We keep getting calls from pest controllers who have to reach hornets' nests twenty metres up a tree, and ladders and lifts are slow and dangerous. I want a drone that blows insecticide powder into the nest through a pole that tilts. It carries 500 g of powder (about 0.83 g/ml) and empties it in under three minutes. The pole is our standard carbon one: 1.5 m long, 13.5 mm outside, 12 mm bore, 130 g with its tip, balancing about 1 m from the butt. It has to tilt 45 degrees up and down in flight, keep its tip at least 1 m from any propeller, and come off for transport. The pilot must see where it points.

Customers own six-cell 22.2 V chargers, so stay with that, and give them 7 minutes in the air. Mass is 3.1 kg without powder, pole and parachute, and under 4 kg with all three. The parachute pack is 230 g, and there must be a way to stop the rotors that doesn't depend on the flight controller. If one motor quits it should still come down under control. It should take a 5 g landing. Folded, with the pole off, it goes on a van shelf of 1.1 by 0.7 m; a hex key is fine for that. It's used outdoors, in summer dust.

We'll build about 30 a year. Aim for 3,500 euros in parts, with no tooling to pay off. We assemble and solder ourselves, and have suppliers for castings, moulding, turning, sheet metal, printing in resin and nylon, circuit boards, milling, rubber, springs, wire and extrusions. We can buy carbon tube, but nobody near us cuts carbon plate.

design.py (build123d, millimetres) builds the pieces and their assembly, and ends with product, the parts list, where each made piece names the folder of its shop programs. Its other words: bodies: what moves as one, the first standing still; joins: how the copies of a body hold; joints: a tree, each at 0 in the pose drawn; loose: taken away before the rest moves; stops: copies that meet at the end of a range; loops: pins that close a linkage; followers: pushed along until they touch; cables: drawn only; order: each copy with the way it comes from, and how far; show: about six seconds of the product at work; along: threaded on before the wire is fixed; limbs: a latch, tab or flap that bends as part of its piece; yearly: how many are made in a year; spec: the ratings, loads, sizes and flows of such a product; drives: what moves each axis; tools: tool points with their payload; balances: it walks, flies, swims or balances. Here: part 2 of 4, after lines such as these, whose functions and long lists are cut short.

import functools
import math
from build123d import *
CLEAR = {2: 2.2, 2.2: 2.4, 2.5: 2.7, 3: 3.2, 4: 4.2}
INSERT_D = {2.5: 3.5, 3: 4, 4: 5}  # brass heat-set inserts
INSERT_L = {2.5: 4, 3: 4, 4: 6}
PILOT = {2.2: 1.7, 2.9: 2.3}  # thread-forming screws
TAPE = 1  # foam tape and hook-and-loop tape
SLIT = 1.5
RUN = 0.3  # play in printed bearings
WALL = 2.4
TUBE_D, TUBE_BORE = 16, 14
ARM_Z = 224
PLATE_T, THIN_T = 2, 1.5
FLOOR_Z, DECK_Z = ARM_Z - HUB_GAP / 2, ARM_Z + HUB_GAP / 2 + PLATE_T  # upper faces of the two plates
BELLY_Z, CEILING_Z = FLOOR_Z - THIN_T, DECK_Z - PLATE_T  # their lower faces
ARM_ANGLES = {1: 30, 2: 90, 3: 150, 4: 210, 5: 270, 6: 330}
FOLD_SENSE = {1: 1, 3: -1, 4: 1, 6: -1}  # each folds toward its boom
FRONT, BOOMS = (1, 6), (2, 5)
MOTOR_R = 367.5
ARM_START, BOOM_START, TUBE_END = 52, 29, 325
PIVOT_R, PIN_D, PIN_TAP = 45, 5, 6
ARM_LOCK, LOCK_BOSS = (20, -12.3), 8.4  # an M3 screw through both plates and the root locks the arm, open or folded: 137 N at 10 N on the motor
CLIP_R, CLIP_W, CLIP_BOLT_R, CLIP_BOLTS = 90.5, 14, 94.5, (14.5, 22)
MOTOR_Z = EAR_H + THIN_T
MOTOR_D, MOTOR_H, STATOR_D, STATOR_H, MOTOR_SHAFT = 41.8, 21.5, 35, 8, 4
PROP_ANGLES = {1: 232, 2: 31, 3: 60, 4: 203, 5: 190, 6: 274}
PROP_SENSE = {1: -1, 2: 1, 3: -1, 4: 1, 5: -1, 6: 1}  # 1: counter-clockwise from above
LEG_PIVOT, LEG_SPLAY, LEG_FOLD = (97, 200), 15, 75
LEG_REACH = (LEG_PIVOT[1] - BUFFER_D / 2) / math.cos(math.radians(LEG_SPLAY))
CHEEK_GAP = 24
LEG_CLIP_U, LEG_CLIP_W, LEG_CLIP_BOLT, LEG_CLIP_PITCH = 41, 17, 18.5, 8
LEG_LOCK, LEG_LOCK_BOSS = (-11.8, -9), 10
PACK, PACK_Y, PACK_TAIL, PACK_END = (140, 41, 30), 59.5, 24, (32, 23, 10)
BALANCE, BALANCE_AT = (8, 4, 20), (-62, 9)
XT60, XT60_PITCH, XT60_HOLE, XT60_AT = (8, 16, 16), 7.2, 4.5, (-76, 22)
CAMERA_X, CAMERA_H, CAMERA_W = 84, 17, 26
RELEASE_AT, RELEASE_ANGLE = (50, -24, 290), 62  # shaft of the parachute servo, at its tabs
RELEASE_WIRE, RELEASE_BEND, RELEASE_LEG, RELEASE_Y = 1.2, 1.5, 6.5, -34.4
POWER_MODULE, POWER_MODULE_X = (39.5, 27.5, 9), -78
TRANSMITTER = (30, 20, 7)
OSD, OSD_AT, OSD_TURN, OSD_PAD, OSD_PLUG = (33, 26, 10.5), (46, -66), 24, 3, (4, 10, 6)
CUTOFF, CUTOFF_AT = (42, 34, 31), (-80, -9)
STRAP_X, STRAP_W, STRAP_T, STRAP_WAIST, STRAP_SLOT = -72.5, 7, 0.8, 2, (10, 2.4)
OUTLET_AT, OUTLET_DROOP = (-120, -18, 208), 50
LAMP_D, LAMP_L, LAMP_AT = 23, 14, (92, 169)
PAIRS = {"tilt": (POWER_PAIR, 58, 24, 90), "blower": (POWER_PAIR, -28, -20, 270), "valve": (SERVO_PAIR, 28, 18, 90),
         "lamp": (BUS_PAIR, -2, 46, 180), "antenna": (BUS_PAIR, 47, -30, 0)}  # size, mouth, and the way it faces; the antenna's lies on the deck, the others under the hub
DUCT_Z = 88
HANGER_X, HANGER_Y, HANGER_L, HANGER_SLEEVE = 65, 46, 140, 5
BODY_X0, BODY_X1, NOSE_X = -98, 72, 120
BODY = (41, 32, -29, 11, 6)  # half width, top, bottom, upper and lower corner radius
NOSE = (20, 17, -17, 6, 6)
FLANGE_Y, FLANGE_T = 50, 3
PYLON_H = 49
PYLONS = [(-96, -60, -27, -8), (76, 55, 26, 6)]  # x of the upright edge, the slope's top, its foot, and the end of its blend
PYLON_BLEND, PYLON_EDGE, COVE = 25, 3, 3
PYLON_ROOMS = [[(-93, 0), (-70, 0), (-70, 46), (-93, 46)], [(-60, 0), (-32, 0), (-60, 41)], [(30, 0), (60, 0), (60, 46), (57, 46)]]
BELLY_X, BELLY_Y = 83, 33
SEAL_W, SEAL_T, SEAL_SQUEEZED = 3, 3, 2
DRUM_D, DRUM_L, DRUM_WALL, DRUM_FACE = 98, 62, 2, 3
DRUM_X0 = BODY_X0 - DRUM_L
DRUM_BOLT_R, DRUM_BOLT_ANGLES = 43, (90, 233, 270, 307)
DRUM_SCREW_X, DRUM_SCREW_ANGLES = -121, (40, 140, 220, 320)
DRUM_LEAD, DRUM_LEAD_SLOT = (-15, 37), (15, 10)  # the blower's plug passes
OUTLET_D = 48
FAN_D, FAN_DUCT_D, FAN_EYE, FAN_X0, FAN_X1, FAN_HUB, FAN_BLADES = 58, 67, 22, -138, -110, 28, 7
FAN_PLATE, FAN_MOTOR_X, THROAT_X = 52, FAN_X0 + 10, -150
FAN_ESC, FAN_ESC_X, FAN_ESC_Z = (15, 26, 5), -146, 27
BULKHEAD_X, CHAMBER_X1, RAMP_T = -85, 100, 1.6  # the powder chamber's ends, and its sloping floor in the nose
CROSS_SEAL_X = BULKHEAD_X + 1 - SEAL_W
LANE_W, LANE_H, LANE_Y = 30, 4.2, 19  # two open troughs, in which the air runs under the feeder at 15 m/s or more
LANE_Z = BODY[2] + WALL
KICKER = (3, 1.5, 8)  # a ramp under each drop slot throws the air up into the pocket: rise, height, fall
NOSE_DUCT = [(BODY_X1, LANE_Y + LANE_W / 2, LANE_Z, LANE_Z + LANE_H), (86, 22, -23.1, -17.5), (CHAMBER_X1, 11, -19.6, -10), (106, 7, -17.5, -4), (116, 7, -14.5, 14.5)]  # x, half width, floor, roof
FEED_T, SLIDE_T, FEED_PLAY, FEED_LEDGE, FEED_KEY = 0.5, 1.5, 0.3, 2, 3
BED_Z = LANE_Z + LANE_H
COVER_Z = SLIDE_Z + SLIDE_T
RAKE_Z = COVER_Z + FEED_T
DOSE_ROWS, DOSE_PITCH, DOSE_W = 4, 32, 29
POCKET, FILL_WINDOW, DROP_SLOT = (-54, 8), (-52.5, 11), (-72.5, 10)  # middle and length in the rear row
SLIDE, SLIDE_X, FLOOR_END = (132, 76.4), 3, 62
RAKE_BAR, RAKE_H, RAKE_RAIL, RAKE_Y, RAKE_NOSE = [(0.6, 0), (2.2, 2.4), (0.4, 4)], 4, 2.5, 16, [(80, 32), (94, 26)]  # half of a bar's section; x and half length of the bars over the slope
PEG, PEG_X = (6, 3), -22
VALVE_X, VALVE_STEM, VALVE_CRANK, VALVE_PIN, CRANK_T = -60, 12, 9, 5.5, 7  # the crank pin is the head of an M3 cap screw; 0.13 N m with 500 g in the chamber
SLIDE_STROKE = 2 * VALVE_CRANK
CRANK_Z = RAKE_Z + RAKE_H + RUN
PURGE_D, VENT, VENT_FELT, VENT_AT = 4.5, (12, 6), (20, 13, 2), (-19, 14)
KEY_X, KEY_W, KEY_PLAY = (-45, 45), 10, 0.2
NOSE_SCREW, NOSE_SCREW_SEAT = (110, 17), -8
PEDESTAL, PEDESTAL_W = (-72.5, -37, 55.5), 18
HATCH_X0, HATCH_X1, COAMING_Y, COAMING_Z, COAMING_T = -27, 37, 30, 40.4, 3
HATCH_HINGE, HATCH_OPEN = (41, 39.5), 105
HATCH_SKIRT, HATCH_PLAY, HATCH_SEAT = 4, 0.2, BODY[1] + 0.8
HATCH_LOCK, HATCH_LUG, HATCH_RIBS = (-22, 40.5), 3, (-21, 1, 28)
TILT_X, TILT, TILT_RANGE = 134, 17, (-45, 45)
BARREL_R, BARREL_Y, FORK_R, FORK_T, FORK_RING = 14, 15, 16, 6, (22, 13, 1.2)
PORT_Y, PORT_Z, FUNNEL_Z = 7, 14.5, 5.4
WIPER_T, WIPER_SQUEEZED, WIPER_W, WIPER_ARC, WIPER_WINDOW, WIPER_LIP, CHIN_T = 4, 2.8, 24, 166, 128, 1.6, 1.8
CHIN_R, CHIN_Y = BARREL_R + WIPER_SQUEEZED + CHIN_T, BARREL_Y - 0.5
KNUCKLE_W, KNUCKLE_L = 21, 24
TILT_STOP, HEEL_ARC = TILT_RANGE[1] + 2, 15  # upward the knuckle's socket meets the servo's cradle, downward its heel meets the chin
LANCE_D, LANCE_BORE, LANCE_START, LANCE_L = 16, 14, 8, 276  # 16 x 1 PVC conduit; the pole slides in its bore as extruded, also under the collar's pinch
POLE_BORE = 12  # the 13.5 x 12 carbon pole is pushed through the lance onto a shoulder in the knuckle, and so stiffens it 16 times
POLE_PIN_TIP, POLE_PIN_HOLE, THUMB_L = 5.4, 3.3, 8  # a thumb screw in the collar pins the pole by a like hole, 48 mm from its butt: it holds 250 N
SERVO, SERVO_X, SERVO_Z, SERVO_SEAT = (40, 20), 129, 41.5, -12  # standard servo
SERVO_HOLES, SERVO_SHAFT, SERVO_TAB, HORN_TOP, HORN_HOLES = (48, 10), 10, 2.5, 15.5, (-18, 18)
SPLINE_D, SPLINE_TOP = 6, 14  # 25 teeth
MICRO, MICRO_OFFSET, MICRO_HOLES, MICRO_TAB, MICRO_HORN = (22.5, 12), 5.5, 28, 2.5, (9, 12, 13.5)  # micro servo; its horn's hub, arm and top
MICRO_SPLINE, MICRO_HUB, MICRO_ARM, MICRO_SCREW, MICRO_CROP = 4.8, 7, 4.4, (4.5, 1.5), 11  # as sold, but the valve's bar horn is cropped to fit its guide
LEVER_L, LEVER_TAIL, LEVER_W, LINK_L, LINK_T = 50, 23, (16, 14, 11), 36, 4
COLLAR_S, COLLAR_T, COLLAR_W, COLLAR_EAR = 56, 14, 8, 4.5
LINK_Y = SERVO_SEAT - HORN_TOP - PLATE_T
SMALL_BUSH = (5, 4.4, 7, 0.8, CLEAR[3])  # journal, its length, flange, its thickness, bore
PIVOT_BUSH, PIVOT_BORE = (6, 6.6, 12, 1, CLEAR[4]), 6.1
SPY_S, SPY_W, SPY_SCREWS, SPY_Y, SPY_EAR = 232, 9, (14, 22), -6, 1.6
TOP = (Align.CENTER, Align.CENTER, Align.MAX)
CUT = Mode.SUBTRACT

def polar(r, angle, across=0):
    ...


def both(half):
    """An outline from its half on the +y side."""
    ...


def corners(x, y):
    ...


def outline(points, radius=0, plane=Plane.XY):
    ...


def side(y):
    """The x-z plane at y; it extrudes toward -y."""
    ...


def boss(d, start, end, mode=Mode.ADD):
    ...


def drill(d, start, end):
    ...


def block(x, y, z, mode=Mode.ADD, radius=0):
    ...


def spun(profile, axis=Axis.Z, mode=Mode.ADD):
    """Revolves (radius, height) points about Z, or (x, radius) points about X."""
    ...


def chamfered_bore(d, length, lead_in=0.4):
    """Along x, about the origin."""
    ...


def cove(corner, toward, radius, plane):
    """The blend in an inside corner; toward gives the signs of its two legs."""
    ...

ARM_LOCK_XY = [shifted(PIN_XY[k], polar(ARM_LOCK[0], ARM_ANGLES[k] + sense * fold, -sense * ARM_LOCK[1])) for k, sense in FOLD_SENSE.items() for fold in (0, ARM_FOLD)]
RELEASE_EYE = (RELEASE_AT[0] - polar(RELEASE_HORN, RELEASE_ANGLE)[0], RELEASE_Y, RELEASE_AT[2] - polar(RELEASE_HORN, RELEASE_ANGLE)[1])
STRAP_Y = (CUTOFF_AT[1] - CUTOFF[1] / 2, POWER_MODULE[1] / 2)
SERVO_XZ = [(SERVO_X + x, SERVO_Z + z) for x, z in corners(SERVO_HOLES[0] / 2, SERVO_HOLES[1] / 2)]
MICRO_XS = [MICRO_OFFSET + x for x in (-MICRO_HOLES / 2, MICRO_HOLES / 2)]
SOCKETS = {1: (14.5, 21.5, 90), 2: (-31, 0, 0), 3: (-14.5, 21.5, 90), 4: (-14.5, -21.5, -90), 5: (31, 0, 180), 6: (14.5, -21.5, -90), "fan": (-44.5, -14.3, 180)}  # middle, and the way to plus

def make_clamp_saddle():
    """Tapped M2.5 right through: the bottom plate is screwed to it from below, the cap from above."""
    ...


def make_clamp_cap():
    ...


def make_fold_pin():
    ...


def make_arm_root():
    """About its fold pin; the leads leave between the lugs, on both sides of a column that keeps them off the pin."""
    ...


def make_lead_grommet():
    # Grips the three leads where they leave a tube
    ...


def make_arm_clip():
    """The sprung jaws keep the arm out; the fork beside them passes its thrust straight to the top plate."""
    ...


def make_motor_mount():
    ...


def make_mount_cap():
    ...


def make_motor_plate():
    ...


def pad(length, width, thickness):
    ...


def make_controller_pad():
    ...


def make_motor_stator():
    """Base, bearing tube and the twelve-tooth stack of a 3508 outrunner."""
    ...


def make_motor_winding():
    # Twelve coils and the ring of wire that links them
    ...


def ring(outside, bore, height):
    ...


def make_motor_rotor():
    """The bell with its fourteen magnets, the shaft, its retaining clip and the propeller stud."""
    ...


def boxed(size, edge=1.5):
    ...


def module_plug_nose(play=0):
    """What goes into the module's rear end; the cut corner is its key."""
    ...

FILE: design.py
def make_data_module():
    """Drawn about its middle."""
    with BuildPart() as module:
        with Locations((0, 0, -OSD[2] / 2)):
            add(boxed(OSD))
        with Locations((1, -OSD[1] / 2, 1.3)):
            Box(14, 4, 3.4, mode=CUT)  # spare bus socket
        for n in range(4):
            x = 1 + 3 * (n - 1.5)
            boss(1, (x, 2 - OSD[1] / 2, 1.3), (x, 0.3 - OSD[1] / 2, 1.3))
        extrude(module_plug_nose(0.05), OSD_PLUG[0], mode=CUT)
    return module.part


def make_module_plug():
    """One keyed plug for all the module's leads."""
    length, width, height = OSD_PLUG
    with BuildPart() as plug:
        block((-OSD[0] / 2 - length, -OSD[0] / 2), (-width / 2, width / 2), (-height / 2, height / 2), radius=0.8)
        extrude(module_plug_nose(), length - 0.5)
    return plug.part


def make_cutoff_unit():
    length, width, height = CUTOFF
    with BuildPart() as unit:
        extrude(outline([(3 - length / 2, 0), (-length / 2, 7 - height), (length / 2 - 12, -height), (length / 2, 5 - height), (length / 2, 0)], plane=Plane.XZ), width / 2, both=True)
        chamfer(unit.edges().filter_by(Plane.XZ), 2.5)
        with Locations((STRAP_X - CUTOFF_AT[0], 0, STRAP_WAIST - height)):  # the strap's waist
            Box(STRAP_W + 0.4, width, height, align=TOP, mode=CUT)
    return unit.part


def make_unit_strap():
    """Round the cut-off unit, through the bottom plate, and over power module and video transmitter."""
    (near, far), low, high = STRAP_Y, BELLY_Z - TAPE - CUTOFF[2] + STRAP_WAIST, FLOOR_Z + TAPE + POWER_MODULE[2]
    top = high + TAPE + TRANSMITTER[2]
    inside = [(near, low), (near + CUTOFF[1], low), (far, BELLY_Z - TAPE), (far, high), (TRANSMITTER[1] / 2, top), (-TRANSMITTER[1] / 2, top), (near, FLOOR_Z + TAPE)]
    with BuildPart() as strap:
        with BuildSketch(Plane.YZ):
            Polygon(*inside, align=None)
            offset(amount=STRAP_T)
            Polygon(*inside, align=None, mode=CUT)
        extrude(amount=STRAP_W / 2, both=True)
    return strap.part


def make_status_lamp():
    r = LAMP_D / 2
    with BuildPart() as lamp:
        spun([(0, 0), (5.5, 0), (5.5, 3), (r, 3), (r, 6.5), (r - 0.8, 7), (r, 7.5), (r, LAMP_L - 1), (r - 1, LAMP_L), (0, LAMP_L)])
    return lamp.part


# ---------------------------------------------------------------- dispenser

def duct_section(x, sizes, wall=0):
    half, top, bottom, upper, lower = sizes
    with BuildSketch(Plane.YZ.offset(x)) as section:
        with Locations((0, (top + bottom) / 2)):
            Rectangle(2 * (half - wall), top - bottom - 2 * wall)
        fillet(section.vertices().group_by(Axis.Y)[-1], upper - wall)
        fillet(section.vertices().group_by(Axis.Y)[0], lower - wall)
    return section.sketch


def seam_seal(play=0):
    """The frame that seals the shells' seam: round the powder chamber, along the plenum, and on both sides of the port up to the knuckle's seal."""
    half, front, y = SEAL_W / 2 + play, CHAMBER_X1 + 3.2, BODY[0] + 0.7
    taper = (BODY[0] - NOSE[0]) / (NOSE_X - BODY_X1)
    path = [(BODY_X0 + 2 - play, y), (BODY_X1, y), (front + half, y - taper * (front + half - BODY_X1))]
    with BuildSketch() as seal:
        for way in (1, -1):
            add(outline([(x, way * (v - half)) for x, v in path] + [(x, way * (v + half)) for x, v in path[::-1]]))
            with Locations((front, way * (PORT_Y + 2.8))):
                Rectangle(TILT_X - BARREL_R - WIPER_SQUEEZED - front + 3 * play, 2 * half, align=(Align.MIN, Align.CENTER))
        for x, reach in ((CROSS_SEAL_X, y), (front, path[2][1] + 0.5)):
            with Locations((x, 0)):
                Rectangle(2 * half, 2 * reach)
    return seal.sketch


def fork_cheeks(grow=0):
    with BuildPart() as cheeks:
        for way in (1, -1):
            boss(2 * (FORK_R + grow), (TILT_X, way * (BARREL_Y + RUN - grow), 0), (TILT_X, way * (BARREL_Y + RUN + FORK_T + 20 * grow), 0))
        if not grow:
            fillet(cheeks.edges().filter_by(GeomType.CIRCLE).filter_by(lambda edge: abs(edge.arc_center.Y) > BARREL_Y + 1), 1.5)
    return cheeks.part


def pylon(upright, top, foot, end, y):
    with BuildSketch(side(y)) as profile:
        add(outline([(upright, 0), (upright, PYLON_H), (top, PYLON_H), (foot, FLANGE_T), (end, FLANGE_T), (end, 0)]))
        fillet(profile.vertices().group_by(Axis.Y)[-1], PYLON_EDGE)
        fillet(profile.vertices().sort_by_distance((foot, FLANGE_T, 0))[0], PYLON_BLEND)
    return profile.sketch


def nose_sizes(x):
    return [a + (x - BODY_X1) / (NOSE_X - BODY_X1) * (b - a) for a, b in zip(BODY, NOSE)]


def nose_blend(rows, toward):
    """A blend along the tapering nose, through rows of x, corner and radius; it is sunk a little into both faces."""
    loft([cove([c - 0.2 * s for c, s in zip(corner, toward)], toward, radius, Plane.YZ.offset(x)) for x, corner, radius in rows])


def lead_window(x0, x1):
    with BuildSketch(Plane.YZ.offset(x0)) as window:
        with Locations(DRUM_LEAD):
            SlotOverall(*DRUM_LEAD_SLOT, rotation=math.degrees(math.atan2(-DRUM_LEAD[0], DRUM_LEAD[1])))
    extrude(window.sketch, x1 - x0, mode=CUT)


def feeder_outline(inset, play=0, z=0):
    """The well of the feeder's floor or cover, or that plate; the cut front corners let it in one way round only."""
    x0, x1, y = BULKHEAD_X + 1 + inset + play, BODY_X1 - inset - play, BODY[0] - WALL - play
    return outline(both([(x0, y), (x1 - FEED_KEY, y), (x1, y - FEED_KEY)]), play and 1, Plane.XY.offset(z))


def dose_holes(x, length):
    with BuildSketch() as holes:
        with Locations((x + (DOSE_ROWS - 1) * DOSE_PITCH / 2, 0)):
            with GridLocations(DOSE_PITCH, 2 * LANE_Y, DOSE_ROWS, 2):
                RectangleRounded(length, DOSE_W, 1)
    return holes.sketch


RAMP_TOP = NOSE_DUCT[2][3] + RAMP_T

@functools.cache
def housing():
    """Both shells as one body. The air goes from the plenum through two lanes under the powder chamber (0.66 litre) and up the nose to the knuckle.
    Powder gets into it only through the feeder; with that lifted out, the lanes lie open to a brush."""
    servo_x0, servo_x1 = SERVO_X - SERVO[0] / 2 - RUN, SERVO_X + SERVO[0] / 2 + RUN
    servo_z0, servo_z1 = SERVO_Z - SERVO[1] / 2 - RUN, SERVO_Z + SERVO[1] / 2
    front, hinge_x, hinge_z = SERVO_X + 28.5, *HATCH_HINGE
    plenum = BODY_X0 + DRUM_FACE
    locks = [(HATCH_LOCK[0], way * HATCH_LOCK[1]) for way in (1, -1)]
    with BuildPart() as body:
        extrude(duct_section(BODY_X0, BODY), BODY_X1 - BODY_X0)
        loft([duct_section(BODY_X1, BODY), duct_section(NOSE_X, NOSE)])
        extrude(duct_section(NOSE_X, NOSE), TILT_X - NOSE_X)
        boss(DRUM_D, (BODY_X0, 0, 0), (plenum, 0, 0))
        extrude(outline(both([(BODY_X0, FLANGE_Y), (PYLONS[1][0], FLANGE_Y), (TILT_X - 10, BARREL_Y + RUN + FORK_T)])), FLANGE_T, both=True)
        for sizes in PYLONS:
            for y in (FLANGE_Y, 1 - BODY[0]):
                extrude(pylon(*sizes, y), FLANGE_Y - BODY[0] + 1, dir=(0, -1, 0))
        add(fork_cheeks())
        with BuildSketch(Plane.XZ):  # the chin round the knuckle's seal
            with Locations((TILT_X, 0)):
                Circle(CHIN_R)
                Rectangle(50, 50, align=(Align.MIN, Align.CENTER), mode=CUT)
        extrude(amount=CHIN_Y, both=True)

        # Blends above and below the flange and into the drum's ring; the belly runs on under the nose
        for way in (1, -1):
            extrude(cove((way * BODY[0], FLANGE_T), (way, 1), COVE, Plane.YZ), PYLONS[1][1], both=True)
            extrude(cove((way * BODY[0], -FLANGE_T), (way, -1), COVE, Plane.YZ), HANGER_X - 6, both=True)
            nose_blend([(x, (way * nose_sizes(x)[0], FLANGE_T), COVE) for x in (PYLONS[1][0] - 1, NOSE_X - 2)], (way, 1))
            extrude(cove((plenum, -FLANGE_T), (1, -1), 3 * COVE, side(way * (BODY[0] + 2.5))), 3.5, both=True)
        extrude(outline([(BODY_X1 - 1, BODY[2]), (BELLY_X - 3, BODY[2]), (BELLY_X - 1, BODY[2] + 1), (BELLY_X, BODY[2] + 3), (BELLY_X, BODY[2] + 7), (BODY_X1 - 1, BODY[2] + 7)], plane=Plane.XZ), BELLY_Y, both=True)

        # Servo cradle with its ramp
        extrude(outline([(62, 30), (BODY_X1, 10), (TILT_X, 10), (front - 3, 18), (front, servo_z0), (front, servo_z1), (98, servo_z1), (62, 36)], plane=Plane.XZ), BARREL_Y, both=True)
        for way in (1, -1):
            nose_blend([(x, (way * BARREL_Y, nose_sizes(x)[1]), radius) for x, radius in ((BODY_X1 + 1, 2 * COVE), (NOSE_X - 10, COVE))], (way, 1))
        block((servo_x0, servo_x1), (-20, 20), (servo_z0, 60), CUT)
        block((servo_x0 - 8, front), (-20, SERVO_SEAT), (servo_z0, 60), CUT)
        block((servo_x1, front), (SERVO_SEAT + 8.5, 20), (servo_z0, 60), CUT)
        block((servo_x0, TILT_X - 4), (WALL - BARREL_Y + 1, BARREL_Y - WALL), (NOSE[1] + WALL, servo_z0), CUT, 2)  # hollow under the servo
        for x, z in SERVO_XZ:
            drill(PILOT[2.9], (x, SERVO_SEAT, z), (x, SERVO_SEAT + 8.5, z))

        # Hatch coaming, hinge lug, stop and the seats of its two screws; pedestal of the valve servo
        block((HATCH_X0, HATCH_X1), (-COAMING_Y, COAMING_Y), (20, COAMING_Z), radius=4)
        boss(7.6, (hinge_x, -COAMING_Y, hinge_z), (hinge_x, COAMING_Y, hinge_z))
        block((HATCH_X1 - 5, hinge_x + 3.8), (-COAMING_Y, COAMING_Y), (20, hinge_z))
        rest = polar(HATCH_X1 - hinge_x, -HATCH_OPEN, COAMING_Z + SEAL_SQUEEZED + WALL - hinge_z)
        block((hinge_x, hinge_x + 9), (-10, 10), (20, hinge_z + rest[1]))
        for xy in locks:
            boss(LOCK_BOSS, (*xy, 1), (*xy, HATCH_SEAT))
        block(PEDESTAL[:2], (-PEDESTAL_W / 2, PEDESTAL_W / 2), (20, PEDESTAL[2]), radius=2)

        # Plenum, powder chamber and the ledge of the bulkhead between them
        chamber = (*BODY[:2], RAKE_Z - WALL, BODY[3], WALL + 0.3)
        half, top, _, upper, _ = nose_sizes(CHAMBER_X1)
        extrude(duct_section(plenum, BODY, WALL), BULKHEAD_X - 1 - plenum, mode=CUT)
        extrude(duct_section(BULKHEAD_X + 1, chamber, WALL), BODY_X1 - BULKHEAD_X - 1, mode=CUT)
        loft([duct_section(BODY_X1, chamber, WALL), duct_section(CHAMBER_X1, (half, top, RAMP_TOP - WALL, upper, chamber[4]), WALL)], mode=CUT)
        block((CROSS_SEAL_X - SEAL_W, CROSS_SEAL_X + SEAL_W), (1 - BODY[0], BODY[0] - 1), (-FLANGE_T, FLANGE_T))
        extrude(outline([(BODY_X1 + 2, 15), (98, 12), (98, servo_z1 - 3), (BODY_X1 + 2, 38)], plane=Plane.XZ), BARREL_Y - WALL, both=True, mode=CUT)
        block((HATCH_X0 + COAMING_T, HATCH_X1 - COAMING_T), (COAMING_T - COAMING_Y, COAMING_Y - COAMING_T), (15, COAMING_Z), CUT, 2)
        drill(OUTLET_D + 0.4, (BODY_X0, 0, 0), (plenum, 0, 0))

        # The feeder's well, the air lanes with their ramps, the duct up the nose, and the vent that lets air follow the powder
        extrude(feeder_outline(FEED_LEDGE, z=BED_Z), RAKE_Z - BED_Z, mode=CUT)
        extrude(feeder_outline(0, z=COVER_Z - 0.2), 2, mode=CUT)
        for y in (LANE_Y, -LANE_Y):
            block((BULKHEAD_X - 1, BODY_X1), (y - LANE_W / 2, y + LANE_W / 2), (LANE_Z, BED_Z), CUT)
        for row in range(DOSE_ROWS):
            x = DROP_SLOT[0] - DROP_SLOT[1] / 2 + KICKER[0] + row * DOSE_PITCH
            extrude(outline([(x - KICKER[0], LANE_Z), (x, LANE_Z + KICKER[1]), (x + KICKER[2], LANE_Z)], plane=Plane.XZ), LANE_Y + LANE_W / 2, both=True)
        loft([outline([(-y, z0), (y, z0), (y, z1), (-y, z1)], plane=Plane.YZ.offset(x)) for x, y, z0, z1 in NOSE_DUCT], ruled=True, mode=CUT)
        block((NOSE_DUCT[-1][0], TILT_X), (-PORT_Y, PORT_Y), (-PORT_Z, PORT_Z), CUT)
        with BuildSketch(Plane.YZ.offset(BULKHEAD_X)):
            with Locations(VENT_AT):
                SlotOverall(*VENT)
        extrude(amount=1, both=True, mode=CUT)

        # The knuckle's seat, and room for its socket and the lance out to stops 2 degrees past the travel
        drill(2 * (BARREL_R + RUN), (TILT_X, -BARREL_Y - RUN, 0), (TILT_X, BARREL_Y + RUN, 0))
        block((TILT_X, TILT_X + 30), (-BARREL_Y - RUN, BARREL_Y + RUN), (-BARREL_R - RUN, BARREL_R + RUN), CUT)
        stop, half = TILT_STOP, KNUCKLE_W / 2
        bed, width = BARREL_R + WIPER_SQUEEZED, WIPER_W / 2 + 0.2  # the seal lies in a pocket with a lip at each end
        drill(2 * (bed - WIPER_LIP), (TILT_X, -width, 0), (TILT_X, width, 0))
        with BuildSketch(Plane.XZ):
            with Locations((TILT_X, 0)):
                Circle(bed)
            add(outline([(TILT_X + x, z) for x, z in ((0, 0), *both([polar(30, 180 - WIPER_ARC / 2), (30, 30)]))]), mode=CUT)
        extrude(amount=width, both=True, mode=CUT)
        fan = [(0, 0), polar(8, -stop, -half), polar(KNUCKLE_L + 3, -stop, -half), (40, -20), (40, 20), polar(KNUCKLE_L + 3, stop, half), polar(8, stop, half)]
        extrude(outline([(TILT_X + x, z) for x, z in fan], plane=Plane.XZ), half + 0.5, both=True, mode=CUT)
        fan = [(10, 0), (60, 0), polar(70, stop), polar(70, stop, LANCE_D / 2 + 0.3), polar(20, stop, LANCE_D / 2 + 0.3)]
        extrude(outline([(TILT_X + x, z) for x, z in fan], plane=Plane.XZ), LANCE_D / 2 + 0.6, both=True, mode=CUT)

        # The gasket's groove, half in each shell, and the holes
        extrude(seam_seal(0.3), SEAL_SQUEEZED / 2, both=True, mode=CUT)
        with Locations(*corners(HANGER_X, HANGER_Y)):
            Hole(CLEAR[3] / 2 + 0.1)
        for y, z in (polar(DRUM_BOLT_R, angle) for angle in DRUM_BOLT_ANGLES):
            drill(CLEAR[3] + 0.2, (BODY_X0, y, z), (plenum, y, z))
        lead_window(BODY_X0, plenum)
        for way, xy in zip((1, -1), locks):
            drill(INSERT_D[3], (hinge_x, way * COAMING_Y, hinge_z), (hinge_x, way * (COAMING_Y - 6), hinge_z))
            drill(INSERT_D[3], (*xy, HATCH_SEAT), (*xy, HATCH_SEAT - 5.8))
    return body.part


NOSE_XY = [(NOSE_SCREW[0], way * NOSE_SCREW[1]) for way in (1, -1)]
OVER_RAIL, OVER_CRANK = RAKE_Z + RAKE_RAIL + 2 * RUN, CRANK_Z + CRANK_T + RUN


def make_upper_shell():
    roof, inner, cheek = BODY[1] - 1, BODY[0] - WALL, BARREL_Y + RUN + FORK_T
    middle, purge_z = VALVE_X + MICRO_OFFSET, BODY[1] - WALL - 5
    with BuildPart() as shell:
        add(housing())
        split(bisect_by=Plane.XY, keep=Keep.TOP)
        add(fork_cheeks())
        for way in (1, -1):
            boss(FORK_RING[0], (TILT_X, way * cheek, 0), (TILT_X, way * (cheek + FORK_RING[2]), 0))
            drill(FORK_RING[1], (TILT_X, way * cheek, 0), (TILT_X, way * (cheek + 5), 0))
        drill(PIVOT_BORE, (TILT_X, -30, 0), (TILT_X, 30, 0))

        # The spindle's guide; clean air from the plenum is led into it and keeps the powder out of both journals
        boss(VALVE_STEM + 4, (VALVE_X, 0, OVER_CRANK), (VALVE_X, 0, roof))
        block((BULKHEAD_X, VALVE_X), (-4, 4), (purge_z - 4, roof))
        drill(PURGE_D, (BULKHEAD_X - 1, 0, purge_z), (VALVE_X, 0, purge_z))
        drill(VALVE_STEM + RUN, (VALVE_X, 0, OVER_CRANK), (VALVE_X, 0, PEDESTAL[2]))
        block((middle - MICRO[0] / 2 - 0.5, middle + MICRO[0] / 2 + 0.5), (-6.5, 6.5), (PEDESTAL[2] - 9.5, PEDESTAL[2]), CUT)
        for x in MICRO_XS:
            drill(PILOT[2.2], (VALVE_X + x, 0, PEDESTAL[2]), (VALVE_X + x, 0, PEDESTAL[2] - 8.5))

        # Four keys set this shell on the lower one and keep the feeder down; the pylons are hollow from below
        for way in (1, -1):
            key = [(inner + 0.5, 0), (inner - KEY_PLAY, 0), (inner - KEY_PLAY, OVER_RAIL + 1), (inner - KEY_PLAY - 0.6, OVER_RAIL), (inner - 3, OVER_RAIL), (inner - 3, 4), (inner + 0.5, 9)]
            for x in KEY_X:
                extrude(outline([(way * y, z) for y, z in key], plane=Plane.YZ.offset(x)), KEY_W / 2, both=True)
            for points in PYLON_ROOMS:
                extrude(outline(points, plane=side(way * (HANGER_Y + 0.5))), 2, both=True, mode=CUT)
        for xy in NOSE_XY:
            drill(INSERT_D[3], (*xy, 0), (*xy, 6))
    return shell.part


def make_lower_shell():
    with BuildPart() as shell:
        add(housing())
        split(bisect_by=Plane.XY, keep=Keep.BOTTOM)
        add(fork_cheeks(0.2), mode=CUT)
        for xy in NOSE_XY:
            drill(CLEAR[3] + 0.2, (*xy, 0), (*xy, NOSE_SCREW_SEAT))
            drill(6.4, (*xy, NOSE_SCREW_SEAT), (*xy, BODY[2]))
    return shell.part


def make_shell_gasket():
    with BuildPart() as gasket:
        extrude(seam_seal(), SEAL_T)
    return gasket.part


def make_feeder_floor():
    # Notched at both ends, so that what the slide's ends push before them falls into the lanes
    with BuildPart() as floor:
        with BuildSketch():
            add(feeder_outline(FEED_LEDGE, FEED_PLAY))
            add(dose_holes(*DROP_SLOT), mode=CUT)
            for x in (DROP_SLOT[0] - DROP_SLOT[1], FLOOR_END + DROP_SLOT[1]):
                with Locations((x, LANE_Y), (x, -LANE_Y)):
                    RectangleRounded(2 * DROP_SLOT[1], DOSE_W, 1, mode=CUT)
        extrude(amount=FEED_T)
    return floor.part


def make_dosing_slide():
    # Drawn forward, with its pockets under the cover's windows
    with BuildPart() as slide:
        with BuildSketch():
            with Locations((SLIDE_X, 0)):
                RectangleRounded(*SLIDE, 4)
            add(dose_holes(*POCKET), mode=CUT)
            with Locations((PEG_X, 0)):
                SlotOverall(PEG[0] + RUN, PEG[1] + RUN, mode=CUT)
        extrude(amount=SLIDE_T)
    return slide.part


def make_feeder_cover():
    # It floats on the slide, so that no gap is left to pack with dust
    with BuildPart() as cover:
        with BuildSketch():
            add(feeder_outline(0, FEED_PLAY))
            add(dose_holes(*FILL_WINDOW), mode=CUT)
            with Locations((PEG_X - VALVE_CRANK, 0)):
                SlotOverall(PEG[0] + SLIDE_STROKE + 2, PEG[1] + 1, mode=CUT)
        extrude(amount=FEED_T)
    return cover.part


def make_powder_rake():
    # Its bars lie closer than its stroke, and overhang so that they press the powder down; two more sweep the nose's slope.
    # The crank pin runs in the open yoke, and the peg takes the slide along
    half, pitch, yoke = SLIDE[1] / 2, DOSE_PITCH / 2, VALVE_X + VALVE_CRANK
    bars = [(POCKET[0] + (n - 0.5) * pitch, half - 3.2, 0) for n in range(2 * DOSE_ROWS + 1)]
    rear, front = bars[0][0], bars[-1][0]
    bars += [(x, y, (x + 2 - BODY_X1) / (CHAMBER_X1 - BODY_X1) * (RAMP_TOP - RAKE_Z)) for x, y in RAKE_NOSE]
    spine = [(rear, 0), *((x, z) for x, _, z in bars[-3:])]
    with BuildPart() as rake:
        for x, y, z in bars:
            extrude(outline([(x + u, z + v) for v, u in both([(v, u) for u, v in RAKE_BAR])], plane=Plane.XZ), y, both=True)
        for way in (1, -1):
            block((rear - 2.2, front + 2.2), (way * (half - 3.4), way * half), (0, RAKE_RAIL))
            extrude(outline(spine + [(x, z + 3) for x, z in spine[::-1]], plane=side(way * RAKE_Y)), 1, both=True)
        block((yoke - VALVE_PIN, yoke + VALVE_PIN), (-RAKE_Y - 1, RAKE_Y + 1), (0, RAKE_H))
        block((yoke, PEG_X + pitch / 2), (-PEG[1] / 2 - 0.2, PEG[1] / 2 + 0.2), (0, 3))
        block((yoke - (VALVE_PIN + RUN) / 2, yoke + (VALVE_PIN + RUN) / 2), (1.5 - RAKE_Y, RAKE_Y - 1.5), (0, RAKE_H), CUT, 1)
        with BuildSketch():
            with Locations((PEG_X, 0)):
                SlotOverall(*PEG)
        extrude(amount=0.1 - FEED_T - SLIDE_T)
    return rake.part


def make_vent_felt():
    return pad(*VENT_FELT)


def make_hatch_gasket():
    with BuildPart() as gasket:
        block((HATCH_X0, HATCH_X1), (-COAMING_Y, COAMING_Y), (0, SEAL_T), radius=4)
        block((HATCH_X0 + COAMING_T, HATCH_X1 - COAMING_T), (COAMING_T - COAMING_Y, COAMING_Y - COAMING_T), (0, SEAL_T), CUT, 2)
    return gasket.part


def make_knuckle_seal():
    # A frame of closed-cell sponge round the port, on whose PTFE skin the knuckle's barrel wipes; the skin is left out
    outer = BARREL_R + WIPER_SQUEEZED
    with BuildPart() as seal:
        for width, arc, grow, mode in ((WIPER_W, WIPER_ARC, 0, Mode.ADD), (2 * PORT_Y, WIPER_WINDOW, 1, CUT)):
            with BuildSketch(Plane.XY.rotated((0, -arc / 2, 0))):
                with Locations((WIPER_T / 2 - outer, 0)):
                    Rectangle(WIPER_T + grow, width)
            revolve(axis=Axis.Y, revolution_arc=arc, mode=mode)
    return seal.part


def make_hatch():
    """Two upright thumb screws draw it down on its gasket until the lugs seat."""
    under, inner = COAMING_Z + SEAL_SQUEEZED, COAMING_Y + HATCH_PLAY
    (hinge_x, hinge_z), skirt, (lock_x, lock_y) = HATCH_HINGE, HATCH_SEAT, HATCH_LOCK
    with BuildPart() as hatch:
        block((HATCH_X0 - 1, HATCH_X1), (-inner, inner), (under, under + WALL))
        for y in (-inner, inner + HATCH_SKIRT):
            with BuildSketch(side(y)):
                Polygon((HATCH_X0 - 1, skirt), (hinge_x, skirt), (hinge_x, under + WALL), (HATCH_X0 - 1, under + WALL), align=None)
                with Locations((hinge_x, hinge_z)):
                    Circle(under + WALL - hinge_z)
            extrude(amount=HATCH_SKIRT)
        chamfer(hatch.edges().filter_by(Axis.X).group_by(Axis.Z)[-1].filter_by(lambda e: abs(e.center().Y) > inner + 1), 1.2)
        drill(SMALL_BUSH[0] + RUN, (hinge_x, -40, hinge_z), (hinge_x, 40, hinge_z))
        for way in (1, -1):
            block((lock_x - 5, lock_x + 5), (way * (inner + 1), way * (lock_y + 4.5)), (skirt, skirt + HATCH_LUG), radius=2)
            drill(CLEAR[3] + 0.4, (lock_x, way * lock_y, skirt), (lock_x, way * lock_y, skirt + HATCH_LUG))
        for x in HATCH_RIBS:
            block((x - 1, x + 1), (COAMING_T + 1 - COAMING_Y, COAMING_Y - COAMING_T - 1), (under - 7, under))
    return hatch.part


def make_valve_spindle():
    # A crank with two journals and a waist between them. Its top takes the servo's horn: the hub in a recess, the arms in a slot, the screw's head below
    top, seat, r = PEDESTAL[2] - MICRO_HORN[0] - 1, PEDESTAL[2] - MICRO_HORN[2] - RUN, VALVE_STEM / 2
    with BuildPart() as spindle:
        spun([(0, CRANK_Z), (r, CRANK_Z), (r, OVER_CRANK + 10), (r - 2, OVER_CRANK + 12), (r - 2, BODY[1] - 4), (r, BODY[1] - 2), (r, top - 0.4), (r - 0.4, top), (0, top)])
        with BuildSketch(Plane.XY.offset(CRANK_Z)):
            with Locations((VALVE_CRANK / 2, 0)):
                SlotCenterToCenter(VALVE_CRANK, LOCK_BOSS)
        extrude(amount=CRANK_T)
        drill(INSERT_D[3], (VALVE_CRANK, 0, CRANK_Z), (VALVE_CRANK, 0, CRANK_Z + 5.8))
        block((-VALVE_STEM, VALVE_STEM), (-(MICRO_ARM + RUN) / 2, (MICRO_ARM + RUN) / 2), (seat, top), CUT)
        drill(MICRO_HUB + 0.5, (0, 0, top), (0, 0, seat))
        drill(MICRO_SCREW[0] + 1, (0, 0, seat), (0, 0, seat - MICRO_SCREW[1] - 0.5))
    return spindle.part


def make_fan_drum():
    r, face, duct = DRUM_D / 2, BODY_X0 - DRUM_FACE, FAN_DUCT_D / 2
    with BuildPart() as drum:
        spun([(DRUM_X0, r - DRUM_WALL + 0.4), (DRUM_X0, r - 0.6), (DRUM_X0 + 0.6, r), (BODY_X0, r), (BODY_X0, OUTLET_D / 2), (BODY_X0 + 2.5, OUTLET_D / 2), (BODY_X0 + 3, OUTLET_D / 2 - 0.5),
              (BODY_X0 + 3, OUTLET_D / 2 - 2), (BODY_X0, OUTLET_D / 2 - 2), (FAN_X1, duct - 1.2), (FAN_X1, duct + 0.15), (FAN_X1 - 2.5, duct + 0.15), (FAN_X1 - 3, duct + 0.7), (FAN_X1 - 3, duct + 2.2),
              (FAN_X1 + 1, duct + 2.2), (face, OUTLET_D / 2 + 4), (face, r - DRUM_WALL), (DRUM_X0 + 0.4, r - DRUM_WALL)], Axis.X)
        for y, z in (polar(DRUM_BOLT_R, angle) for angle in DRUM_BOLT_ANGLES):
            drill(CLEAR[3] + 0.2, (face, y, z), (BODY_X0, y, z))
        lead_window(face - 2, BODY_X0)
        for angle in DRUM_SCREW_ANGLES:
            for d, depth in ((CLEAR[3] + 0.2, 4), (6.2, 0.4)):  # slots: the intake is pushed home on the fan, then screwed
                with BuildSketch(Plane((DRUM_SCREW_X, *polar(r, angle)), x_dir=(1, 0, 0), z_dir=(0, *polar(-1, angle)))):
                    SlotCenterToCenter(1, d)
                extrude(amount=depth, mode=CUT)
    return drum.part


INTAKE_R = DRUM_D / 2 - DRUM_WALL - 0.15


def make_fan_intake():
    # Bell mouth, finger guard, a seat for the controller in the incoming air, and the sleeve that holds the blower against the drum's nozzle
    duct, end = FAN_DUCT_D / 2, FAN_X1 - 3.5
    with BuildPart() as intake:
        with BuildSketch(Plane.XZ):
            with BuildLine():
                Polyline((DRUM_X0, duct + 8.8), (DRUM_X0, INTAKE_R), (DRUM_X0 + 2.5, INTAKE_R), (DRUM_X0 + 2.5, duct + 8), (THROAT_X - 3, duct + 2), (end, duct + 2), (end, duct + 0.15), (FAN_X0, duct + 0.15),
                         (FAN_X0, duct - 1.2), (THROAT_X, duct - 1.2))
                TangentArc((THROAT_X, duct - 1.2), (DRUM_X0, duct + 8.8), tangent=(-1, 0))
            make_face()
        revolve(axis=Axis.X)
        with BuildSketch(Plane.YZ.offset(DRUM_X0)):
            for r in (34, 26, 18, 10):
                Circle(r)
                Circle(r - 1.6, mode=CUT)
        extrude(amount=2)
        with BuildSketch(Plane.YZ.offset(DRUM_X0)):
            with PolarLocations(0, 8):
                Rectangle(duct + 10, 2.4, align=(Align.MIN, Align.CENTER))
        extrude(amount=5.5)
        for angle in DRUM_SCREW_ANGLES:
            boss(8.5, (DRUM_SCREW_X, *polar(duct + 1, angle)), (DRUM_SCREW_X, *polar(INTAKE_R + 1, angle)))
            drill(INSERT_D[3], (DRUM_SCREW_X, *polar(INTAKE_R - 8, angle)), (DRUM_SCREW_X, *polar(INTAKE_R + 1, angle)))
        spun([(DRUM_X0 + 5, INTAKE_R), (end, INTAKE_R), (end, INTAKE_R + 5), (DRUM_X0 + 5, INTAKE_R + 5)], Axis.X, CUT)
        block((FAN_ESC_X - 6.5, FAN_ESC_X + 6.5), (-12, 12), (FAN_ESC_Z, duct - 0.3))
        for way in (1, -1):  # the controller's leads
            block((FAN_ESC_X - 4.5, FAN_ESC_X + 5), (way * 14, way * 28), (FAN_ESC_Z - 8, 40), CUT)
        block((FAN_X0 + 6, end), (-50, 50), (-1.15, 1.15), CUT)  # slots for the blower's two tabs
        block((end - 8, end), (-5, 5), (20, 40), CUT)  # the blower's leads
    return intake.part


def make_fan_duct():
    """The blower's casing with its eye, diffuser and motor; all the air leaves past the motor."""
    r = FAN_DUCT_D / 2
    with BuildPart() as fan:
        spun([(FAN_X0, FAN_EYE / 2), (FAN_X0 + 1.2, FAN_EYE / 2), (FAN_X0 + 1.2, r - 1.2), (FAN_X1, r - 1.2), (FAN_X1, r), (FAN_X0, r)], Axis.X)
        spun([(FAN_MOTOR_X, 2.02), (FAN_MOTOR_X, FAN_PLATE / 2), (FAN_MOTOR_X + 1.5, FAN_PLATE / 2), (FAN_MOTOR_X + 1.5, FAN_HUB / 2), (FAN_X1 + 7, FAN_HUB / 2), (FAN_X1 + 11, 8), (FAN_X1 + 11, 0),
              (FAN_X1 + 6, 0), (FAN_X1 + 6, 2.02)], Axis.X)
        with BuildSketch(Plane.YZ.offset(FAN_MOTOR_X + 1)):
            with PolarLocations(23, 8, 22.5):
                Rectangle(19.5, 1.2)
        extrude(amount=10)
        for way in (1, -1):
            block((FAN_X0 + 7, FAN_X0 + 23), (way * 33, way * 40), (-1, 1))
    return fan.part


def make_fan_impeller():
    """A radial wheel with blades that lean back; the air turns round the rim of its back plate."""
    back = FAN_MOTOR_X - 2
    with BuildPart() as impeller:
        spun([(FAN_X0 + 2, 0), (FAN_X0 + 2, 3), (back, 7), (back, FAN_PLATE / 2), (back + 1.2, FAN_PLATE / 2), (back + 1.2, 2), (FAN_X1 + 5, 2), (FAN_X1 + 5, 0)], Axis.X)
        with BuildSketch(Plane.YZ.offset(back)):
            with PolarLocations(20, FAN_BLADES):
                Rectangle(23, 1, rotation=40)
            Circle(FAN_D / 2, mode=Mode.INTERSECT)
        extrude(amount=FAN_X0 + 1.7 - back)
    return impeller.part


def make_knuckle():
    """A barrel that runs in the nose's seat, with a funnel behind and the lance's socket in front."""
    with BuildPart() as knuckle:
        boss(2 * BARREL_R, (0, -BARREL_Y, 0), (0, BARREL_Y, 0))
        chamfer(knuckle.edges().filter_by(GeomType.CIRCLE), 0.5)
        with BuildSketch(Plane.YZ):
            RectangleRounded(KNUCKLE_W, KNUCKLE_W, 3)
        extrude(amount=KNUCKLE_L)
        heel = [(0, 0), polar(CHIN_R, TILT_STOP - 90), polar(CHIN_R, TILT_STOP - 90 + HEEL_ARC), (BARREL_R - 1, 0)]  # lands flat on the chin's whole end face when the pole drops
        extrude(outline(heel, plane=Plane.XZ), CHIN_Y, both=True)
        seat = LANCE_D / 2 + 0.1
        spun([(0, 0), (0, POLE_BORE / 2 + 1), (LANCE_START, POLE_BORE / 2), (LANCE_START, seat), (KNUCKLE_L - 0.5, seat), (KNUCKLE_L, seat + 0.5), (KNUCKLE_L, 0)], Axis.X, CUT)
        extrude(outline(both([(-BARREL_R - 1, FUNNEL_Z), (1, PORT_Y)]), plane=Plane.XZ), PORT_Y, both=True, mode=CUT)
        for way in (1, -1):
            drill(INSERT_D[4], (0, way * BARREL_Y, 0), (0, way * (BARREL_Y - 6.5), 0))
    return knuckle.part


def flanged_bush(journal, length, flange, thickness, bore):
    with BuildPart() as bush:
        spun([(bore / 2, 0), (journal / 2 - 0.3, 0), (journal / 2, 0.3), (journal / 2, length), (flange / 2, length), (flange / 2, length + thickness), (bore / 2, length + thickness)])
    return bush.part


def make_pivot_bush():
    return flanged_bush(*PIVOT_BUSH)


def make_small_bush():
    return flanged_bush(*SMALL_BUSH)


def make_lance():
    with BuildPart() as lance:
        add(ring(LANCE_D, LANCE_BORE, LANCE_L))
        drill(POLE_PIN_HOLE, (0, 0, COLLAR_S - LANCE_START), (0, LANCE_D, COLLAR_S - LANCE_START))
    return lance.part


def make_lance_collar():
    """Pinched on the lance at its setting and bonded there: the link twists it with 0.9 N m. The boss on its far side carries the screw that pins the pole."""
    seat = POLE_PIN_TIP + THUMB_L
    with BuildPart() as collar:
        boss(LANCE_D + 4.4, (-COLLAR_W / 2, 0, 0), (COLLAR_W / 2, 0, 0))
        with BuildSketch(Plane.XZ):
            with Locations((0, COLLAR_T / 2 + 2)):
                SlotCenterToCenter(COLLAR_T - 4, COLLAR_W, rotation=90)
        extrude(amount=COLLAR_EAR, both=True)
        boss(7, (0, 0, COLLAR_T), (0, LINK_Y, COLLAR_T))
        extrude(outline([(-COLLAR_EAR, COLLAR_T), (LINK_Y + 3, COLLAR_T), (LINK_Y + 3, COLLAR_T - 3), (-9, 2)], plane=Plane.YZ), 1.5, both=True)
        boss(LOCK_BOSS, (0, LANCE_D / 2 + 1.2, 0), (0, seat, 0))
        chamfered_bore(LANCE_D + 0.1, COLLAR_W)
        drill(POLE_PIN_HOLE, (0, 0, 0), (0, seat, 0))
        drill(INSERT_D[3], (0, seat, 0), (0, seat - INSERT_L[3] - 0.3, 0))
        block((-COLLAR_W, COLLAR_W), (-SLIT / 2, SLIT / 2), (0, 30), CUT)
        drill(CLEAR[3], (0, LINK_Y, COLLAR_T), (0, COLLAR_EAR, COLLAR_T))
    return collar.part


LEVER = [(x, width / 2) for x, width in zip((-LEVER_TAIL, 0, LEVER_L + LEVER_W[2] / 2), LEVER_W)]
LEVER_CORNER, LEVER_EYE = 4, 6.2


def make_tilt_lever():
    with BuildPart() as lever:
        extrude(outline(both(LEVER), LEVER_CORNER), PLATE_T)
        Hole(LEVER_EYE / 2)
        with Locations(*[(x, 0) for x in HORN_HOLES]):
            Hole(CLEAR[2.5] / 2)
        with Locations((LEVER_L, 0)):
            Hole(CLEAR[3] / 2)
    return lever.part


def make_tilt_link():
    with BuildPart() as link:
        with BuildSketch():
            with Locations((LINK_L / 2, 0)):
                SlotCenterToCenter(LINK_L, 4.6)
            with Locations((5, 0), (LINK_L - 5, 0)):
                SlotOverall(13, 6.6)
            with Locations((0, 0), (LINK_L, 0)):
                Circle(4.6)
        extrude(amount=LINK_T)
        chamfer(link.edges().filter_by(Plane.XY), 0.6)
        with Locations((0, 0), (LINK_L, 0)):
            Hole((SMALL_BUSH[0] + RUN) / 2)
    return link.part


def make_camera_clip():
    """Bonded to the lance; the camera is screwed to its ear. The heads are sunk, so that all of it passes the propellers by 21 mm."""
    r = LANCE_D / 2
    with BuildPart() as clip:
        with BuildSketch(Plane.YZ):
            Circle(r + 1.6)
            Polygon((-r - 1.6, 0), (SPY_Y, 0), (SPY_Y, SPY_SCREWS[1] + 4), (-r - 1.6, SPY_SCREWS[1] + 4), align=None)
            Polygon((-7.4, -3), (-8.4, -12), (8.4, -12), (7.4, -3), align=None, mode=CUT)
        extrude(amount=SPY_W / 2, both=True)
        chamfered_bore(LANCE_D + 0.1, SPY_W)
        fillet(clip.edges().filter_by(Axis.Y).group_by(Axis.Z)[-1], 3)
        for z in SPY_SCREWS:
            drill(CLEAR[2], (0, -20, z), (0, 0, z))
            drill(4.4, (0, -20, z), (0, SPY_Y - SPY_EAR, z))
    return clip.part


def make_lance_camera():
    z = sum(SPY_SCREWS) / 2
    with BuildPart() as camera:
        block((-12, 4), (SPY_Y, SPY_Y + 14), (z - 8, z + 9), radius=2)
        boss(9, (4, SPY_Y + 7, z + 2), (6, SPY_Y + 7, z + 2))
        for height in SPY_SCREWS:
            drill(2, (0, SPY_Y, height), (0, SPY_Y + 5.5, height))
    return camera.part


def make_servo_case():
    """Standard servo: shaft along z, the underside of its tabs on z = 0."""
    length, width = SERVO
    with BuildPart() as case:
        block((-SERVO_SHAFT - length / 2, length / 2 - SERVO_SHAFT), (-width / 2, width / 2), (-27, 10), radius=1.5)
        block((-SERVO_SHAFT - 27.5, 27.5 - SERVO_SHAFT), (-9.5, 9.5), (0, SERVO_TAB), radius=1.5)
        boss(14, (0, 0, 10), (0, 0, 11.5))
        drill(SPLINE_D + 0.04, (0, 0, 0), (0, 0, 11.5))
        with Locations((-SERVO_SHAFT, 0)):
            with GridLocations(*SERVO_HOLES, 2, 2):
                Hole(1.7)
    return case.part


def make_servo_output():
    """The splined shaft, tapped for the horn's screw."""
    with BuildPart() as output:
        boss(SPLINE_D, (0, 0, 0.1), (0, 0, SPLINE_TOP))
        drill(3, (0, 0, SPLINE_TOP), (0, 0, SPLINE_TOP - 6))
    return output.part


def make_servo_horn():
    with BuildPart() as horn:
        boss(9, (0, 0, 11.7), (0, 0, HORN_TOP))
        with BuildSketch(Plane.XY.offset(HORN_TOP - 3)):
            SlotCenterToCenter(HORN_HOLES[1] - HORN_HOLES[0], 8)
        extrude(amount=3)
        drill(SPLINE_D, (0, 0, 0), (0, 0, SPLINE_TOP))
        Hole(CLEAR[3] / 2)
        with Locations(*[(x, 0) for x in HORN_HOLES]):
            Hole(1.25)
    return horn.part


def make_micro_case():
    """Micro servo: shaft along z, the shaft side of its tabs on z = 0."""
    length, width = MICRO
    with BuildPart() as case:
        block((MICRO_OFFSET - length / 2, MICRO_OFFSET + length / 2), (-width / 2, width / 2), (-18, 4.5), radius=1)
        block((MICRO_OFFSET - 16.2, MICRO_OFFSET + 16.2), (-width / 2, width / 2), (-MICRO_TAB, 0), radius=1)
        boss(11, (0, 0, 4.5), (0, 0, 8.5))
        boss(5.5, (6, 0, 4.5), (6, 0, 8.5))
        drill(MICRO_SPLINE + 0.04, (0, 0, 0), (0, 0, 8.5))
        with Locations(*[(x, 0) for x in MICRO_XS]):
            Hole(1.2)
    return case.part

def micro_output(x0, x1, eye=0):
    """The splined shaft with the horn that is screwed onto it; its arms reach from x0 to x1."""
    hub, arm, top = MICRO_HORN
    with BuildPart() as output:
        boss(MICRO_SPLINE, (0, 0, 0.1), (0, 0, hub))
        boss(MICRO_HUB, (0, 0, hub), (0, 0, top))
        block((x0, x1), (-MICRO_ARM / 2, MICRO_ARM / 2), (arm, top), radius=2 if eye else 0.4)
        boss(MICRO_SCREW[0], (0, 0, top), (0, 0, top + MICRO_SCREW[1]))
        if eye:
            drill(RELEASE_WIRE + 0.04, (eye, 0, arm), (eye, 0, top))
    return output.part


def make_inline_plug():
    """A mated pair of three-pin plugs in a sleeve, taped to the lance."""
    with BuildPart() as plug:
        block((-14, 14), (-LANCE_D / 2 - 3.2, 1 - LANCE_D / 2), (-4, 4))
        block((-8, 9), (-LANCE_D / 2 - 4, 1.6 - LANCE_D / 2), (-5.2, 5.2))
        drill(LANCE_D, (-14, 0, 0), (14, 0, 0))
    return plug.part


def cable_tie(d, lead_y, lead_r=2):
    """Round a tube and the lead that runs beside it."""
    with BuildPart() as tie:
        for grow, mode in ((0.7, Mode.ADD), (0, CUT)):
            with BuildSketch(Plane.YZ):
                Circle(d / 2 + grow)
                with Locations((lead_y, 0)):
                    Circle(lead_r + grow)
            extrude(amount=1.5, both=True, mode=mode)
        block((-2, 2), (-1.8, 1.8), (d / 2 + 0.2, d / 2 + 3.4))
    return tie.part


# ---------------------------------------------------------------- standard parts

def key_socket(across, top, depth):
    with BuildSketch(Plane.XY.offset(top)) as hexagon:
        RegularPolygon(across / 2, 6, major_radius=False)
    extrude(hexagon.sketch, -depth, mode=CUT)


def cap_screw(d, length):
    """ISO 4762"""
    head, key = {2: (3.8, 1.5), 2.5: (4.5, 2), 3: (5.5, 2.5)}[d]
    with BuildPart() as screw:
        spun([(0, -length), (0.38 * d, -length), (d / 2, 0.12 * d - length), (d / 2, 0), (head / 2, 0), (head / 2, 0.9 * d), (head / 2 - 0.1 * d, d), (0, d)])
        key_socket(key, d, 0.55 * d)
    return screw.part


def button_screw(d, length):
    """ISO 7380"""
    head, height, key = {2.5: (4.7, 1.4, 1.5), 3: (5.7, 1.65, 2), 4: (7.6, 2.2, 2.5)}[d]
    with BuildPart() as screw:
        spun([(0, -length), (0.38 * d, -length), (d / 2, 0.12 * d - length), (d / 2, 0), (head / 2, 0), (head / 2, 0.15 * height), (0.4 * head, 0.6 * height), (0.22 * head, height), (0, height)])
        key_socket(key, height, 0.6 * height)
    return screw.part


def tapping_screw(d, length):
    head, height = {2.2: (4.2, 1.8), 2.9: (5.5, 2.4)}[d]
    with BuildPart() as screw:
        spun([(0, -length), (0.1 * d, -length), (d / 2, 0.8 * d - length), (d / 2, 0), (head / 2, 0), (head / 2, 0.58 * height), (0.33 * head, height), (0, height)])
        with Locations((0, 0, height)):
            Box(0.5 * head, 0.6, height, mode=CUT)
            Box(0.6, 0.5 * head, height, mode=CUT)
    return screw.part


def set_screw(d, length):
    with BuildPart() as screw:
        spun([(0, -length), (0.38 * d, -length), (d / 2, 0.12 * d - length), (d / 2, 0), (0, 0)])
        key_socket(1.5, 0, 1.5)
    return screw.part


def thumb_screw(d, length):
    with BuildPart() as screw:
        spun([(0, -length), (0.38 * d, -length), (d / 2, 0.12 * d - length), (d / 2, 0), (4, 0), (4, 4.5), (3.5, 5), (0, 5)])
    return screw.part


def nut(d, locking=False):
    """ISO 4032, or ISO 10511 with its nylon collar"""
    across, height = {2.5: (5, 2), 3: (5.5, 2.4)}[d]
    with BuildPart() as piece:
        with BuildSketch():
            RegularPolygon(across / 2, 6, major_radius=False)
        extrude(amount=height)
        if locking:
            spun([(0, height), (2.6, height), (2.2, 4), (0, 4)])
        Hole(d / 2)
    return piece.part


def insert(d):
    with BuildPart() as piece:
        Cylinder(INSERT_D[d] / 2, INSERT_L[d], align=TOP)
        Hole(d / 2)
    return piece.part


def threaded_rod(d, length):
    with BuildPart() as piece:
        Cylinder(d / 2, length, align=TOP)
    return piece.part


# ---------------------------------------------------------------- frames

def facing(point, way):
    """A place whose z axis points that way."""
    return Location(Plane(point, z_dir=way))


def point(frame, *xyz):
    return [round(v, 3) for v in (frame * Pos(*xyz)).position]


def way(frame, *xyz):
    return [round(v, 4) for v in (frame * Pos(*xyz)).position - frame.position]


def lever_angle(tilt):
    """The servo lever's angle above level when the lance stands at tilt, and the link's angle."""
    x, z = polar(COLLAR_S, tilt, COLLAR_T)
    x, z = x + TILT_X - SERVO_X - SERVO_SHAFT, z - SERVO_Z
    span = math.hypot(x, z)
    angle = math.degrees(math.atan2(z, x) + math.acos((LEVER_L ** 2 + span ** 2 - LINK_L ** 2) / (2 * LEVER_L * span)))
    end = polar(LEVER_L, angle)
    return angle, math.degrees(math.atan2(z - end[1], x - end[0]))


X, Y, Z, NX, NY, NZ = (1, 0, 0), (0, 1, 0), (0, 0, 1), (-1, 0, 0), (0, -1, 0), (0, 0, -1)
WORLD, FLIP, ALONG_X = Pos(0, 0, 0), Rot(180, 0, 0), Rot(0, 90, 0)
ARM = {k: Pos(0, 0, ARM_Z) * Rot(0, 0, angle) for k, angle in ARM_ANGLES.items()}
HANDED = {k: ARM[k] * (FLIP if sense > 0 else WORLD) for k, sense in FOLD_SENSE.items()}  # +y away from the boom
ROOT = {k: frame * Pos(PIVOT_R, 0, 0) for k, frame in HANDED.items()}
ARM_CLIP = {k: frame * Pos(CLIP_R, 0, 0) for k, frame in HANDED.items()}
MOUNT = {k: frame * Pos(MOTOR_R, 0, 0) for k, frame in ARM.items()}
MOTOR = {k: frame * Pos(0, 0, MOTOR_Z) for k, frame in MOUNT.items()}
SPINNER = {k: frame * Rot(0, 0, PROP_ANGLES[k] - ARM_ANGLES[k]) for k, frame in MOTOR.items()}
SIDE = {1: WORLD, 2: Rot(0, 0, 180)}  # left, right
LEG = {k: frame * Pos(0, *LEG_PIVOT) * Rot(LEG_SPLAY, 0, 0) for k, frame in SIDE.items()}
TEE = {k: frame * Pos(0, 0, -LEG_REACH) for k, frame in LEG.items()}
LEG_CLIP = {k: frame * Location(Plane((0, 0, -LEG_CLIP_U), x_dir=Z, z_dir=X)) for k, frame in LEG.items()}
DUCT = Pos(0, 0, DUCT_Z)
LANCE = DUCT * Pos(TILT_X, 0, 0) * Rot(0, -TILT, 0)
TILT_SERVO = DUCT * Pos(SERVO_X + SERVO_SHAFT, SERVO_SEAT, SERVO_Z) * Rot(90, 0, 0)
HORN = TILT_SERVO * Rot(0, 0, lever_angle(TILT)[0])
LEVER_END = HORN * Pos(LEVER_L, 0, HORN_TOP + PLATE_T)
COLLAR_END = LANCE * facing((COLLAR_S, LINK_Y, COLLAR_T), NY)
VALVE_SERVO = DUCT * Pos(VALVE_X, 0, PEDESTAL[2]) * FLIP
RELEASE_SERVO = Location(Plane(RELEASE_AT, x_dir=NX, z_dir=NY))
RELEASE_PIN = Pos(*RELEASE_EYE)
CRANK_PIN = DUCT * Pos(VALVE_X + VALVE_CRANK, 0, CRANK_Z) * FLIP
POLE_PIN = LANCE * facing((COLLAR_S, POLE_PIN_TIP + THUMB_L, 0), Y)
PAIR = {name: Pos(x, y, DECK_Z) * Rot(0, 0, angle) if name == "antenna" else Pos(x, y, BELLY_Z) * Rot(0, 0, angle) * FLIP for name, (_, x, y, angle) in PAIRS.items()}
HATCH_PINS = [DUCT * facing((HATCH_HINGE[0], s * COAMING_Y, HATCH_HINGE[1]), (0, s, 0)) for s in (1, -1)]
HATCH_LOCKS = [DUCT * Pos(HATCH_LOCK[0], s * HATCH_LOCK[1], HATCH_SEAT) for s in (1, -1)]
PIVOTS = [LANCE * facing((0, s * BARREL_Y, 0), (0, s, 0)) for s in (1, -1)]
DRUM_RAYS = [DUCT * facing((DRUM_SCREW_X, 0, 0), (0, *polar(1, a))) for a in DRUM_SCREW_ANGLES]
DRUM_BOLTS = [DUCT * Pos(BODY_X0, *polar(DRUM_BOLT_R, a)) for a in DRUM_BOLT_ANGLES]
DATA = Pos(*OSD_AT, CEILING_Z - OSD_PAD - OSD[2] / 2) * Rot(0, 0, OSD_TURN)
CAMERA = Pos(CAMERA_X, 0, DECK_Z + CAMERA_H)
INLETS = [Pos(XT60_AT[0], s * XT60_AT[1], DECK_Z) * Rot(0, 0, 90 + 90 * s) for s in (1, -1)]
OUTLETS = {k: Pos(x, y, DECK_Z) * Rot(0, 0, angle - 90) for k, (x, y, angle) in SOCKETS.items()}
BALANCE_PLUGS = [Pos(BALANCE_AT[0], s * (PACK_Y - PACK[1] / 2 - BALANCE[1] / 2), DECK_Z + BALANCE_AT[1]) for s in (1, -1)]
ARM_LOCKS = {k: Pos(*xy, BELLY_Z) * FLIP for k, xy in zip(FOLD_SENSE, ARM_LOCK_XY[::2])}
CHEEK_X = CHEEK_GAP / 2 + PLATE_T
LEG_LOCKS = {k: frame * facing((CHEEK_X, *LEG_LOCK), X) for k, frame in LEG.items()}
LAMP = facing((-CHEEK_X, *LAMP_AT), NX)
NUT_H = 2.4
HANGER_NUTS = (FLOOR_Z, BELLY_Z - NUT_H, DUCT_Z + PYLON_H)
REAR = [k for k in ARM if k not in FRONT]
REAR_FOLDS = [k for k in FOLD_SENSE if k not in FRONT]
RIGHT_HAND, LEFT_HAND = ([k for k in ARM if PROP_SENSE[k] == sense] for sense in (1, -1))  # the studs' threads: each propeller tightens in flight
ACCESSORY = Pos(*OUTLET_AT) * Rot(0, 90 - OUTLET_DROOP, 0)
FORWARD = Location(Plane.YZ)  # turns a piece's z to +x and its y to +z

if __name__ == "__main__":
    mount, cap, root, clip, grommet = make_motor_mount(), make_mount_cap(), make_arm_root(), make_arm_clip(), make_lead_grommet()
    saddle, clamp_cap, pin, motor_plate, controller_pad = make_clamp_saddle(), make_clamp_cap(), make_fold_pin(), make_motor_plate(), make_controller_pad()
    arm_tube, boom_tube = ring(TUBE_D, TUBE_BORE, TUBE_END - ARM_START), ring(TUBE_D, TUBE_BORE, TUBE_END - BOOM_START)
    stator, winding, rotor, bearing = make_motor_stator(), make_motor_winding(), make_motor_rotor(), ring(9, MOTOR_SHAFT, 4)
